Subject: Three-jaw gear puller for our workshop range

Hello,

We supply small repair shops and farm workshops. Their mechanics have to draw gears, pulleys and ball bearings off shafts, and many still use hammers and levers, which ruin the part. We'd like a small three-jaw gear puller that one person can set up and work with a spanner. It must be cheap, because it sells beside hand tools. We expect to sell about 20,000 a year.

The parts to be pulled measure 25 to 90 mm across and up to 20 mm thick at the rim, and their far faces lie up to 60 mm from the shaft's end. There is often little room behind them. The tool should pull 8 kN without taking a permanent set, and move a part at least 50 mm without being reset. If the mechanic lets go of the spanner, the pull must stay on.

Our kits already hold a 12 mm spanner about 150 mm long, so the tool must be driven with that, with no more than 100 N of hand force at full pull. The shafts have 60° centre holes to DIN 332, form A, size 2 (2 mm pilot, 4.25 mm mouth), and the tool should push there.

The mechanic has one hand on the tool and one on the work, so the jaws should stay where they are put. Now and then someone will want to draw a ring out of a bore. It would be good if the tool could do that lightly, but we don't need a rating for it.

It will live in tool bags, with oil, dirt and some damp, and shouldn't rust there. Please keep it under 400 g.

Kind regards,
Purchasing, workshop tools

**Design reasoning**

**Reaching behind both a 25 mm bearing and a 90 mm gear**

The brief asks for 8 kN. Seized parts tempt people to use longer spanners, so I design for 10 kN, or 3.33 kN on each jaw, and for work from 20 to 100 mm across.

The first choice is how the jaws change their spread. They could slide along three straight arms. On a 90 mm gear at 8 kN, each arm would then carry 2.67 kN at 45 mm from the axis. At the edge of a 10 mm radius hub that is 93 N m, and an arm 6.5 mm thick would have to be over 18 mm high to stay at 250 MPa. I hang each jaw on swinging links instead. Their pivots sit only 19 mm from the axis, so the same pull bends the yoke's lug with 25 N m, and the yoke stays small.

The links are 34 mm between holes. On the widest work they slope 45° toward the hooks and put the jaw's pivot at 19 + 34 cos 45° = 43 mm radius. On the smallest they stand at 70° and bring it in to 31 mm. The jaw's hook face is 52.5 mm beyond its pivot.

A jaw hung on links alone would flop, so it has a tail 31.5 mm long behind the pivot, which rests on the lug's end at 29.5 mm radius. The links pull inward as well as back. The jaw levers about the lug's end, and the hook presses harder on the work as the load rises. Below about 35 mm of spread this effect reverses. I therefore taper the lugs to ends about 4.8 mm high, so that the tail rides on the corner and part of its push helps to keep the hook in.

**Ten kilonewtons round the ring**

The force runs from the shaft into the screw, through the yoke, links and jaws, and back into the work.

The screw is M10 × 1.5. Its lead angle is 3° against a friction angle of about 10°, so it holds when the spanner is let go. The thread takes 10 kN × 4.5 mm × tan 13°, about 10 N m. M12 would raise that by a fifth and would be as wide as the 12 mm hexagon that has to drive it. The thread is 84 mm long and the yoke 14 mm high, which leaves about 69 mm of travel.

A plain 60° point would grind round in the shaft's centre hole. I put a hardened 4.5 mm ball in the screw's nose. It touches a 60° centre on a circle of 4.5 × cos 30° = 3.9 mm, inside the 4.25 mm mouth, and can stay still there while the screw turns round it on an oiled seat. I allow 3 N m for that, which makes 13 N m in all, or 10.4 N m at 8 kN. With the hand 125 mm out on a 150 mm spanner, 8 kN takes 83 N.

The links come in pairs, one on each side of lug and jaw. The worst case is 20 mm work, where the tail's push adds to the hook's pull: (3.3 + 2.7) kN / sin 70° = 6.4 kN a pair. A single 3 mm link on one side would save three pieces, but it pulls off centre. Even at 8 kN it would bend a 5 mm bolt to about 990 MPa, over the 940 MPa yield of class 10.9. With a pair the bolt sees 3.2 kN × 2.4 mm / 12.3 mm³ = 620 MPa at 10 kN.

That figure needs a full 5 mm shank. At the root of an M5 thread the same moment gives about 1,190 MPa. Standard M5 × 20 bolts are threaded nearly to the head, so I have bolts made with 9.5 mm plain, enough for both links and the eye.

The jaw is most stressed just below its hook. On 20 mm work the toe carries 3.33 kN about 16 mm from the shank's middle. With a section modulus near 100 mm³, bending and tension together come to about 600 MPa. That calls for a tempered alloy steel, 42CrMo4 at about 42 HRC.

**Cheap at 20,000 a year**

That is also 60,000 jaws and 120,000 links.

Jaws could be cut from plate. But the hook wants to be about 10 mm wide, so as not to dig into a soft gear, and plate that thick all along weighs about 95 g a jaw against 50 g. Three of them would take the tool past 400 g. I drop forge the jaw lying flat, with a 5 mm shank that flares to 10.5 mm at the hook. It parts in its middle plane, with 5° of draft and rounded edges. The eye is coined to 6.5 mm and drilled, and the toe is ground to 2.5 mm at its tip to get behind the work.

The yoke turned and milled from bar would start as 300 g of steel for a 50 g piece. It is drop forged in C45 along its axis. Trimming the flash shears a square band round it, 6.5 mm across the lugs, and the links lie on that without milling. The hub is drilled and tapped, and the lugs are cross drilled in a jig.

The screw is cold headed from 42CrMo4 wire and its thread rolled on an 8.95 mm blank. The nose is turned to 7 mm, so that it passes through the yoke's thread. The screw is hardened except at the rim, which is staked over the ball.

Links are pierced and blanked from 1.5 mm C45 strip, then tempered, because the bolts bear on their holes with 430 MPa.

Ball, M5 nuts and spring washers are bought. The washers press both links onto lug and jaw, and this drag is meant to hold an arm where the hand leaves it. Rivets would be cheaper than bolts, but their drag couldn't be adjusted, and the jaws couldn't be turned over for work in a bore. The jaw is symmetric about its middle plane for that reason.

Jaws, links and bolts are zinc plated and baked. Yoke and screw are blackened and oiled.

**Putting it together**

The ball is dropped into the nose and staked, and the oiled screw is run into the yoke. At each lug go two links and a bolt, then the jaw between the links and its bolt, then washers and nuts. All six nuts are tightened until the joints swing with a light drag.

**What it meets, and where it is weak**

- **Work of 25 to 90 mm, 20 mm thick:** met in size, but missed in hold below 35 mm. Opened to the 100 mm setting, the jaws clear a 90 mm rim over 20 mm thick, with about 3 mm of toe behind it. At that setting a 100 mm rim fits only if it is no more than about 7 mm thick.
- **Reach of 60 mm:** met. From yoke to hook it is about 75 mm on small work and falls to 69 mm at 100 mm, because the jaws lean out. The screw's nose takes about 7 mm of that, which leaves at least 62 mm.
- **Little room behind the part:** to be tested. The toe is 2.5 mm thick at its tip, but the hook thickens at 25° from there.
- **Travel of 50 mm:** met, 69 mm with the screw right back and at least 60 mm on work 60 mm deep. Shallower work starts with the screw further in, but the nose runs out to 76 mm from the yoke, past the hooks, so the part still comes right off its shaft.
- **Pull of 8 kN without set:** missed at the lugs' corners, into which the tails will bed slightly. The lugs' ends need a broader seat there before release. The bolts, at 620 of 940 MPa, and the jaws, at 600 of over 1,000 MPa, allow 10 kN. The lug has still to be worked out at its pivot hole, where on small work the tail bends it with 2.7 kN × 10.5 mm, about 28 N m. After that, the tool is to be proof-loaded.
- **Hand force of 100 N:** 83 N at 8 kN and 104 N at 10 kN, with assumed friction; to be tested.
- **12 mm spanner:** met, on a hexagon 9 mm high.
- **Pull stays on:** met, 3° against about 10°.
- **Centre holes of size 2:** to be tested. The shaft's face is only 0.1 mm clear of the nose, and at full pull the ball can bed into a soft centre and close that gap. Then, as in larger centres, the staked rim rubs on the shaft and friction rises. If the test shows this, the ball must stand further out of the nose.
- **Jaws stay put, and no rust in the bag:** both to be tested. The blackened pieces depend on their oil.
- **Under 400 g:** met, about 335 g: jaws 150, screw 55, yoke 50, links 42, bolts with nuts and washers 36.
- **Rings out of bores:** possible with the jaws turned over and the nuts tight, but the hooks hold by friction alone. I give no rating.
- **Cheap:** not costed. Forgings, bolts and assembly have to be priced at 20,000 a year before release.

Two faults remain on small work. Below 35 mm the hooks stay on by friction: I estimate that 20 mm work needs 0.05, where oiled steel gives about 0.1. A hook that slips off at full pull can injure the mechanic, so before release the jaws must get a positive hold on such work, within the 65 g left under the weight limit. The model still lacks this hold. It has to draw each hook in with more than 0.05 × 3.33 kN, about 170 N, and to follow work from 20 to 35 mm. A plain strap round the jaws would tend to slide off, because on small work their backs slope in toward the hooks, and a notch to seat it near the hook would weaken the shank where it already carries 600 MPa. Where such a strap can sit and how it is tightened has to be worked out, and then tried at full pull. The screw's torque also pushes each hook sideways, with 76 N on 90 mm work but 275 N on 25 mm. Below 50 mm a full pull therefore needs a second spanner, a 10 mm open one, over one pair of links as a counter-hold. There the wish for a tool worked with one spanner is missed. I see no cheap cure, so before release I ask the buyer: is a second spanner acceptable below 50 mm, and do the kits hold a 10 mm one?

design.py (build123d, millimetres) builds the pieces and their assembly, and ends with product, the parts list, where each made piece names the folder of its shop programs.

FILE: design.py
from math import cos, radians, sin, tan

from build123d import *


DRAFT = 5  # forged walls
EYE_T = 6.5  # trimmed lug and coined eye, where the links lie on them
PIVOT_HOLE = 5.2  # plain holes for the M5 bolts

# Forcing screw
THREAD_D, PITCH = 10, 1.5  # ISO metric M10, rolled on the screw and tapped in the yoke
BLANK_D = 8.95  # under the rolled thread, within the pitch diameter of ISO 965 6g
HEX_AF, HEX_H, HEX_CHAMFER = 12, 9, 1  # takes a 12 mm spanner or socket (ISO 691)
BLEND_H, NECK_L, SHANK_L = 2.5, 2.5, 90
NOSE_D, NOSE_L = 7, 6
BALL_D = 4.5  # seats in shaft centres to DIN 332 A2
SOCKET_D = BALL_D + 0.04  # a round seat, which takes the thrust on its whole floor
BALL_SUNK = 0.7  # the ball's centre under the rim, which is staked over it
RIM_D, RIM_H = 5, 0.7  # the cone that the staking punch leaves
THREAD_FROM = HEX_H + BLEND_H + NECK_L
SCREW_L = THREAD_FROM + SHANK_L
THREAD_TO = SCREW_L - NOSE_L
HEX_CORNER_R = HEX_AF / 2 / cos(radians(30))
LEAD_IN = (THREAD_D - NOSE_D) / 2 * tan(radians(30))
BALL_Z = SCREW_L - BALL_SUNK
SOCKET_Z = BALL_Z + (SOCKET_D - BALL_D) / 2
OPEN_L = SCREW_L - 0.3  # the screw before it is staked

# Yoke
ARMS = (210, 330, 90)
HUB_D, HUB_H, HUB_BLEND = 19.5, 14, 3
LUG_R, LUG_END_H, LUG_CORNER = 29.5, 4, 2  # the tails ride up on these low ends, which helps to keep the hooks on small work
TRIM = 0.2  # sheared off with the flash: it leaves a square band, to size, on which the links lie
YOKE_EDGE = 1
PIVOT_R = 19
MOUTH_D = 11  # countersinks of the thread

# Link
LINK_L, LINK_W, LINK_T, LINK_EDGE = 34, 14, 1.5, 0.4

# Jaw: origin in the eye, hook toward +y, toe toward -x; symmetric about z = 0
JAW_W, JAW_T, JAW_EDGE = 14, 5, 1.5
TAIL_L = 31.5
HOOK_Y, HOOK_H, HOOK_W = 52.5, 10.5, 10.5
TOE_X, TOE_T, TOE_ANGLE, TOE_EDGE = -15.5, 2.5, 25, 0.8
TOE_FORGED_T = 4  # before the toe is ground
THROAT_X, THROAT_R, BELLY_R = -5, 4, 200
HEEL_X, HEEL_R = 0.5, 6.5
BACK_FROM, FLARE_FROM = 20, 28
FLARES = ((-18, HOOK_W), (-8, HOOK_W), (8, 7))  # x, and the hook's width there
EYE_D, EYE_BLEND = 13, 0.6
POCKET_W, POCKET_DEEP, POCKET_DRAFT, POCKET_EDGE = 6.5, 1, 30, 0.8
POCKETS = ((-28.5, -7.5), (7.5, 24))  # from y, to y

# Pivot bolt: M5 x 20 of class 10.9 with the head of ISO 4014, which has no bolt so short
BOLT_D, BOLT_PITCH, BOLT_L, BOLT_AF, BOLT_HEAD_H, BOLT_CHAMFER = 5, 0.8, 20, 8, 3.5, 0.7
GRIP = EYE_T + 2 * LINK_T  # the shank is plain through both links
BOLT_BLANK_D, BOLT_STEP, BOLT_RUNOUT = 4.45, 0.5, 0.8  # the thread runs out inside the washer
BOLT_FILLET = 0.2  # under the head
BOLT_THREAD_FROM = GRIP + BOLT_RUNOUT

# Bought: nut ISO 4032 M5, spring washer DIN 127 B5
NUT_H = 4.7
WASHER_D, WASHER_BORE, WASHER_GAP = 9.2, 5.1, 0.6
WASHER_T = 1.2  # pressed flat from twice this height: its force is the drag that keeps an arm where it is put

LINK_SLOPE = 28
JAW_R = PIVOT_R + LINK_L * cos(radians(LINK_SLOPE))
YOKE_Z = TAIL_L + LINK_L * sin(radians(LINK_SLOPE))
NUT_SIDES = (1, -1, 1)  # 1: the nuts lie anticlockwise of their arm

LINK_SWING = [-41.5, 114.5]  # with the jaw set for work; tilted otherwise it lets the links go a little further
JAW_SWING = [-34.2, 101]  # hooks inward only; for an inside grip each jaw is unbolted and turned over
WIDEST, GRIPPING = 73, 83  # the links' turn at 100 and at 75 mm of spread; 98 at 20 mm
TAIL_ON_LUG = 88  # the jaw's turn when its tail bears on the lug's end, at 75 mm; 88.5 at 100 mm, 90.4 at 20 mm
SCREW_OUT = (YOKE_Z - HUB_H / 2 - THREAD_TO - PITCH) / PITCH * 360
SCREW_IN = (YOKE_Z - HUB_H / 2 - THREAD_FROM) / PITCH * 360  # the thread's run-out stops it, and no shoulder

# Rating, outside grip. From 35 mm of spread up the pull shuts the hooks; at 20 mm they need a friction of 0.05.
# The arms take the thread's torque into the work; under 50 mm a 10 mm open spanner over a pair of links holds against it.
# An inside grip holds by friction alone: with the nuts at 6 N m, 2 kN in an oiled bore of 70 mm and 0.6 kN in one of 100.
PULL, TORQUE = 10000, 13  # N, and N m for thread and ball
LINK_PULL, TAIL_PUSH = 6400, 3600  # N that this pull puts on a pair of links and on a lug's end, at their worst (20 mm)

UP = (Align.CENTER, Align.CENTER, Align.MIN)


def make_yoke_forging():
    with BuildPart() as yoke:
        with BuildSketch(mode=Mode.PRIVATE) as star:
            Circle(HUB_D / 2)
            with PolarLocations(LUG_R / 2, len(ARMS)):
                Rectangle(LUG_R, EYE_T)
            fillet(star.vertices().filter_by(lambda v: Vector(v).length < HUB_D and abs(v.Y) > 1), HUB_BLEND)
            fillet(star.vertices().filter_by(lambda v: Vector(v).length > LUG_R), LUG_CORNER)
        with BuildSketch():
            add(star.sketch)
            offset(amount=TRIM)
        extrude(amount=HUB_H / 2 + 1, taper=DRAFT)
        with BuildSketch(Plane.XZ):  # the lugs taper toward their ends
            with BuildLine():
                middle, end = (HUB_D / 4, HUB_H / 2), (LUG_R + 1, LUG_END_H / 2)
                Polyline(end, (LUG_R + 1, 0), (0, 0), (0, HUB_H / 2), middle)
                TangentArc(middle, end, tangent=(1, 0))
            make_face()
        revolve(axis=Axis.Z, mode=Mode.INTERSECT)
        crown = yoke.faces().filter_by(lambda f: f.bounding_box().min.Z > 1).sort_by(SortBy.AREA)[-1]
        fillet(crown.outer_wire().edges(), YOKE_EDGE)
        extrude(star.sketch, amount=HUB_H, mode=Mode.INTERSECT)  # trimmed
        mirror(about=Plane.XY)
    return yoke.part


def make_yoke():
    with BuildPart() as yoke:
        add(make_yoke_forging())
        with Locations(Plane.XY.offset(HUB_H / 2), Plane.YX.offset(HUB_H / 2)):
            CounterSinkHole(THREAD_D / 2, MOUTH_D / 2, HUB_H / 2, 90)
        with PolarLocations(PIVOT_R, len(ARMS)):
            Cylinder(PIVOT_HOLE / 2, GRIP, rotation=(90, 0, 0), mode=Mode.SUBTRACT)
    return yoke.part


def make_screw(staked=True):
    top = SCREW_L if staked else OPEN_L
    with BuildPart() as screw:
        with BuildSketch(Plane.XZ):
            with BuildLine():
                shoulder, neck = (HEX_AF / 2, HEX_H), (BLANK_D / 2, HEX_H + BLEND_H)
                Polyline(
                    neck, (BLANK_D / 2, THREAD_FROM), (THREAD_D / 2, THREAD_FROM), (THREAD_D / 2, THREAD_TO - LEAD_IN),
                    (NOSE_D / 2, THREAD_TO), (NOSE_D / 2, top), (0, top), (0, 0),
                    (HEX_CORNER_R - HEX_CHAMFER, 0), (HEX_CORNER_R, HEX_CHAMFER / 2), (HEX_CORNER_R, HEX_H), shoulder,
                )
                TangentArc(neck, shoulder, tangent=(0, -1))
            make_face()
        revolve(axis=Axis.Z)
        with BuildSketch():  # the drive
            RegularPolygon(HEX_AF / 2, 6, major_radius=False)
        extrude(amount=top, mode=Mode.INTERSECT)
        if staked:
            with BuildSketch(Plane.XZ):
                Polygon((RIM_D / 2, top), (NOSE_D / 2, top - RIM_H), (NOSE_D / 2, top), align=None)
            revolve(axis=Axis.Z, mode=Mode.SUBTRACT)
        with Locations((0, 0, SOCKET_Z)):
            Sphere(SOCKET_D / 2, mode=Mode.SUBTRACT)
            if not staked:
                Cylinder(SOCKET_D / 2, BALL_D, align=UP, mode=Mode.SUBTRACT)
    return screw.part


def make_link():
    with BuildPart() as link:
        with BuildSketch():
            SlotCenterToCenter(LINK_L, LINK_W)
            with GridLocations(LINK_L, 0, 2, 1):
                Circle(PIVOT_HOLE / 2, mode=Mode.SUBTRACT)
        extrude(amount=LINK_T / 2, both=True)
        fillet([e for f in link.faces().filter_by(Plane.XY) for e in f.outer_wire().edges()], LINK_EDGE)
    return link.part


def make_jaw_forging():
    side, tail, top = JAW_W / 2, JAW_W / 2 - TAIL_L, HOOK_Y + HOOK_H
    heel, throat = (HEEL_X, top), (THROAT_X, HOOK_Y)
    with BuildPart() as jaw:
        with BuildSketch() as outline:
            with BuildLine():
                ThreePointArc((-side, tail), (0, -TAIL_L), (side, tail))
                Line((side, tail), (side, BACK_FROM))
                TangentArc((side, BACK_FROM), heel, tangent=(0, 1))
                Polyline(heel, (TOE_X, HOOK_Y + TOE_FORGED_T), (TOE_X, HOOK_Y), throat, (-side, 0), (-side, tail))
            make_face()
            for corner, radius in ((heel, HEEL_R), (throat, THROAT_R), ((-side, 0), BELLY_R)):
                fillet(outline.vertices().sort_by_distance((*corner, 0))[0], radius)
        extrude(amount=HOOK_W / 2 + 1, taper=DRAFT)
        for x, width in FLARES:
            with BuildSketch(Plane.YZ.offset(x)):  # the shank flares out to the hook
                with BuildLine():
                    start, widest, end = (FLARE_FROM, JAW_T / 2), (HOOK_Y + TOE_T, width / 2), (top, JAW_T / 2)
                    Polyline(end, (top, 0), (-TAIL_L - 1, 0), (-TAIL_L - 1, JAW_T / 2), start)
                    Spline(start, (HOOK_Y - HOOK_H, (3 * JAW_T + width) / 8), widest, end, tangents=((1, 0), (1, -0.8)))
                make_face()
        loft(mode=Mode.INTERSECT)
        rim = jaw.edges().filter_by(lambda e: e.bounding_box().min.Z > 1 and abs(e.center().Y - FLARE_FROM) > 0.01)
        fillet(rim.sort_by(Axis.X)[1:], JAW_EDGE)
        fillet(jaw.edges().filter_by_position(Axis.X, TOE_X, TOE_X + 1).sort_by(Axis.Z)[-1], TOE_EDGE)
        with BuildSketch(Plane.XY.offset(JAW_T / 2)):
            for start, end in POCKETS:
                with Locations((0, (start + end) / 2)):
                    SlotOverall(end - start, POCKET_W, rotation=90)
        extrude(amount=-POCKET_DEEP, taper=POCKET_DRAFT, mode=Mode.SUBTRACT)
        fillet(jaw.edges(Select.LAST).filter_by(Plane.XY), POCKET_EDGE)
        with BuildSketch():
            Circle(EYE_D / 2)
        extrude(amount=EYE_T / 2, taper=DRAFT)
        fillet(jaw.edges(Select.LAST).filter_by(lambda e: e.center().Z < EYE_T / 2 - 0.1), EYE_BLEND)
        mirror(about=Plane.XY)
    return jaw.part


def make_jaw():
    with BuildPart() as jaw:
        add(make_jaw_forging())
        split(bisect_by=Plane((TOE_X, HOOK_Y + TOE_T, 0), z_dir=Vector(0, -1, 0).rotate(Axis.Z, TOE_ANGLE)))  # the ground toe
        Hole(PIVOT_HOLE / 2)
    return jaw.part


def make_hexagon(height):
    with BuildPart() as hexagon:
        Cylinder(BOLT_AF / 2 + BOLT_CHAMFER, height, align=UP)
        chamfer(hexagon.edges().filter_by(GeomType.CIRCLE), BOLT_CHAMFER)
        with BuildSketch():
            RegularPolygon(BOLT_AF / 2, 6, major_radius=False)
        extrude(amount=height, mode=Mode.INTERSECT)
    return hexagon.part


def make_bolt():
    with BuildPart() as bolt:
        add(make_hexagon(BOLT_HEAD_H))
        with BuildSketch(Plane.XZ):
            Polygon(
                (0, 0), (0, -BOLT_L), (BOLT_D / 2, -BOLT_L), (BOLT_D / 2, -BOLT_THREAD_FROM), (BOLT_BLANK_D / 2, -BOLT_THREAD_FROM),
                (BOLT_BLANK_D / 2, -GRIP - BOLT_STEP), (BOLT_D / 2, -GRIP), (BOLT_D / 2, 0), align=None,
            )
        revolve(axis=Axis.Z)
        chamfer(bolt.edges().sort_by(Axis.Z)[0], BOLT_CHAMFER)
        fillet(bolt.edges().filter_by_position(Axis.Z, -0.01, 0.01).filter_by(GeomType.CIRCLE).sort_by(SortBy.RADIUS)[0], BOLT_FILLET)
    return bolt.part


def make_nut():
    with BuildPart() as nut:
        add(make_hexagon(NUT_H))
        Hole(BOLT_D / 2)
    return nut.part


def make_washer():
    with BuildPart() as washer:
        with BuildSketch():
            Circle(WASHER_D / 2)
            Circle(WASHER_BORE / 2, mode=Mode.SUBTRACT)
            Rectangle(WASHER_D, WASHER_GAP, align=(Align.MIN, Align.CENTER), mode=Mode.SUBTRACT)
        extrude(amount=WASHER_T)
    return washer.part


def make_ball():
    with BuildPart() as ball:
        Sphere(BALL_D / 2)
    return ball.part


if __name__ == "__main__":
    jaw, link, bolt, nut, washer = make_jaw(), make_link(), make_bolt(), make_nut(), make_washer()
    # Each arm's plane has x outward and y up; z runs along its bolts.
    arms = [Rot(0, 0, angle) * Rot(90, 0, 0) for angle in ARMS]
    inner = [arm * Pos(PIVOT_R, YOKE_Z) for arm in arms]
    outer = [arm * Pos(JAW_R, TAIL_L) for arm in arms]
    between = [place * Rot(0, 0, -LINK_SLOPE) * Pos(LINK_L / 2, 0) for place in inner]
    pivots = [place * Rot(90 + 90 * side, 0, 0) for *pair, side in zip(inner, outer, NUT_SIDES) for place in pair]
    assembly = Compound(children=[
        Pos(0, 0, YOKE_Z) * Rot(0, 0, ARMS[0]) * make_yoke(),  # Yoke-1
        Pos(0, 0, 0) * make_screw(),  # Forcing screw-1
        Pos(0, 0, BALL_Z) * make_ball(),  # Ball-1
        *[place * jaw for place in outer],  # Jaw
        *[place * Pos(0, 0, side * (EYE_T + LINK_T) / 2) * link for place in between for side in (1, -1)],  # Link
        *[place * Pos(0, 0, -GRIP / 2) * Rot(180, 0, 0) * bolt for place in pivots],  # Pivot bolt
        *[place * Pos(0, 0, GRIP / 2) * washer for place in pivots],  # Spring washer
        *[place * Pos(0, 0, GRIP / 2 + WASHER_T) * nut for place in pivots],  # Nut
    ])

    bodies = {"yoke": ["Yoke-1"], "screw": ["Forcing screw-1", "Ball-1"]}
    joints = [{"name": "screw", "type": "screw", "on": "yoke", "moves": "screw", "at": [0, 0, YOKE_Z], "axis": [0, 0, 1],
               "pitch": PITCH, "range": [SCREW_OUT, SCREW_IN], "comes_out": True}]
    stops = []
    loads = [{"joint": "screw", "newton_metres": TORQUE},
             {"on": "Ball-1", "newtons": PULL, "way": [0, 0, -1], "at": [0, 0, BALL_Z + BALL_D / 2]}]
    order = [{"put": ["Forcing screw-1"]},
             {"put": ["Ball-1"], "from": [0, 0, 1], "travel": 2 * BALL_D},
             {"put": ["Yoke-1"], "from": [0, 0, 1], "travel": SHANK_L}]
    for n, (angle, side) in enumerate(zip(ARMS, NUT_SIDES), 1):
        out, across = (Vector(1, 0, 0).rotate(Axis.Z, angle + turn) for turn in (0, -90))
        first, second = 2 * n - 1, 2 * n
        bodies[f"links {n}"] = [f"{piece}-{k}" for piece in ("Link", "Pivot bolt", "Spring washer", "Nut") for k in (first, second)]
        bodies[f"jaw {n}"] = [f"Jaw-{n}"]
        joints += [  # the spring washers press both links onto lug and jaw; holds_by names one link
            {"name": f"swing {n}", "type": "hinge", "on": "yoke", "moves": f"links {n}", "at": list(inner[n - 1].position), "axis": list(across),
             "range": LINK_SWING, "after": {f"tilt {n}": TAIL_ON_LUG}, "holds_by": [f"Link-{first}", "Yoke-1"]},
            {"name": f"tilt {n}", "type": "hinge", "on": f"links {n}", "moves": f"jaw {n}", "at": list(outer[n - 1].position), "axis": list(-across),
             "range": JAW_SWING, "holds_by": [f"Jaw-{n}", f"Link-{first}"]},
        ]
        stops += [{"joint": f"swing {n}", "at": end, "between": [f"Jaw-{n}", "Forcing screw-1"]} for end in LINK_SWING]
        stops += [{"joint": f"tilt {n}", "at": end, "between": [f"Jaw-{n}", "Yoke-1"]} for end in JAW_SWING]
        eye, hook = outer[n - 1].position, (outer[n - 1] * Pos((TOE_X + THROAT_X) / 2, HOOK_Y)).position
        loads += [{"on": f"Jaw-{n}", "newtons": PULL / len(ARMS), "way": [0, 0, 1], "at": list(hook)},
                  {"on": f"Pivot bolt-{second}", "newtons": LINK_PULL, "way": list((eye - inner[n - 1].position) / LINK_L), "at": list(eye)},
                  {"on": "Yoke-1", "newtons": TAIL_PUSH, "way": list(-out), "at": list(out * LUG_R + Vector(0, 0, YOKE_Z))}]
        steps = [(f"Link-{first}", across), (f"Link-{second}", -across), (f"Pivot bolt-{first}", across * side),
                 (f"Jaw-{n}", out), (f"Pivot bolt-{second}", across * side),
                 *((f"{piece}-{k}", across * -side) for k in (first, second) for piece in ("Spring washer", "Nut"))]
        order += [{"put": [copy], "from": list(way), "travel": BOLT_L + 5} for copy, way in steps]

    def arms_at(swing, tilt):
        return {f"{joint} {n}": turn for n in (1, 2, 3) for joint, turn in (("swing", swing), ("tilt", tilt))}

    product = {
        "name": "Three-jaw gear puller",
        "yearly": 20000,
        "pieces": {
            "Yoke": {"folder": "yoke", "material": "steel C45", "finish": "blackened steel",
                     "threads": [{"male": False, "d": THREAD_D, "pitch": PITCH, "from": [0, 0, -HUB_H / 2], "to": [0, 0, HUB_H / 2]}]},
            "Forcing screw": {"folder": "forcing_screw", "material": "alloy steel 42CrMo4", "finish": "blackened steel", "set": True,
                              "threads": [{"male": True, "d": THREAD_D, "pitch": PITCH, "from": [0, 0, THREAD_FROM], "to": [0, 0, THREAD_TO]}]},
            "Jaw": {"folder": "jaw", "material": "alloy steel 42CrMo4", "finish": "zinc steel"},
            "Link": {"folder": "link", "material": "steel C45", "finish": "zinc steel"},
            "Pivot bolt": {"folder": "pivot_bolt", "material": "bolt steel 23MnB4", "finish": "zinc steel",
                           "threads": [{"male": True, "d": BOLT_D, "pitch": BOLT_PITCH, "from": [0, 0, -BOLT_THREAD_FROM], "to": [0, 0, -BOLT_L]}]},
            "Ball": {"bought": f"BALL {BALL_D}"},
            "Spring washer": {"bought": f"DIN 127 B{BOLT_D} split spring washer", "material": "spring steel", "finish": "blackened steel", "grams": 0.4},
            "Nut": {"bought": f"ISO4032 M{BOLT_D}", "finish": "zinc steel"},
        },
        "bodies": bodies,
        "joins": [["Forcing screw-1", "Ball-1", "stake"]],
        "joints": joints,
        "stops": stops,
        "order": order,
        "show": [
            {"move": {**arms_at(WIDEST, TAIL_ON_LUG), "screw": -8 * 360}, "seconds": 1.5},
            {"move": arms_at(GRIPPING, TAIL_ON_LUG), "seconds": 0.8},
            {"move": {"screw": 16 * 360}, "seconds": 3, "steady": True},
            {"move": {**arms_at(0, 0), "screw": 0}, "seconds": 1.2},
        ],
        "stands": False,  # held in the hand at work
        "spec": {"loads": loads},
    }
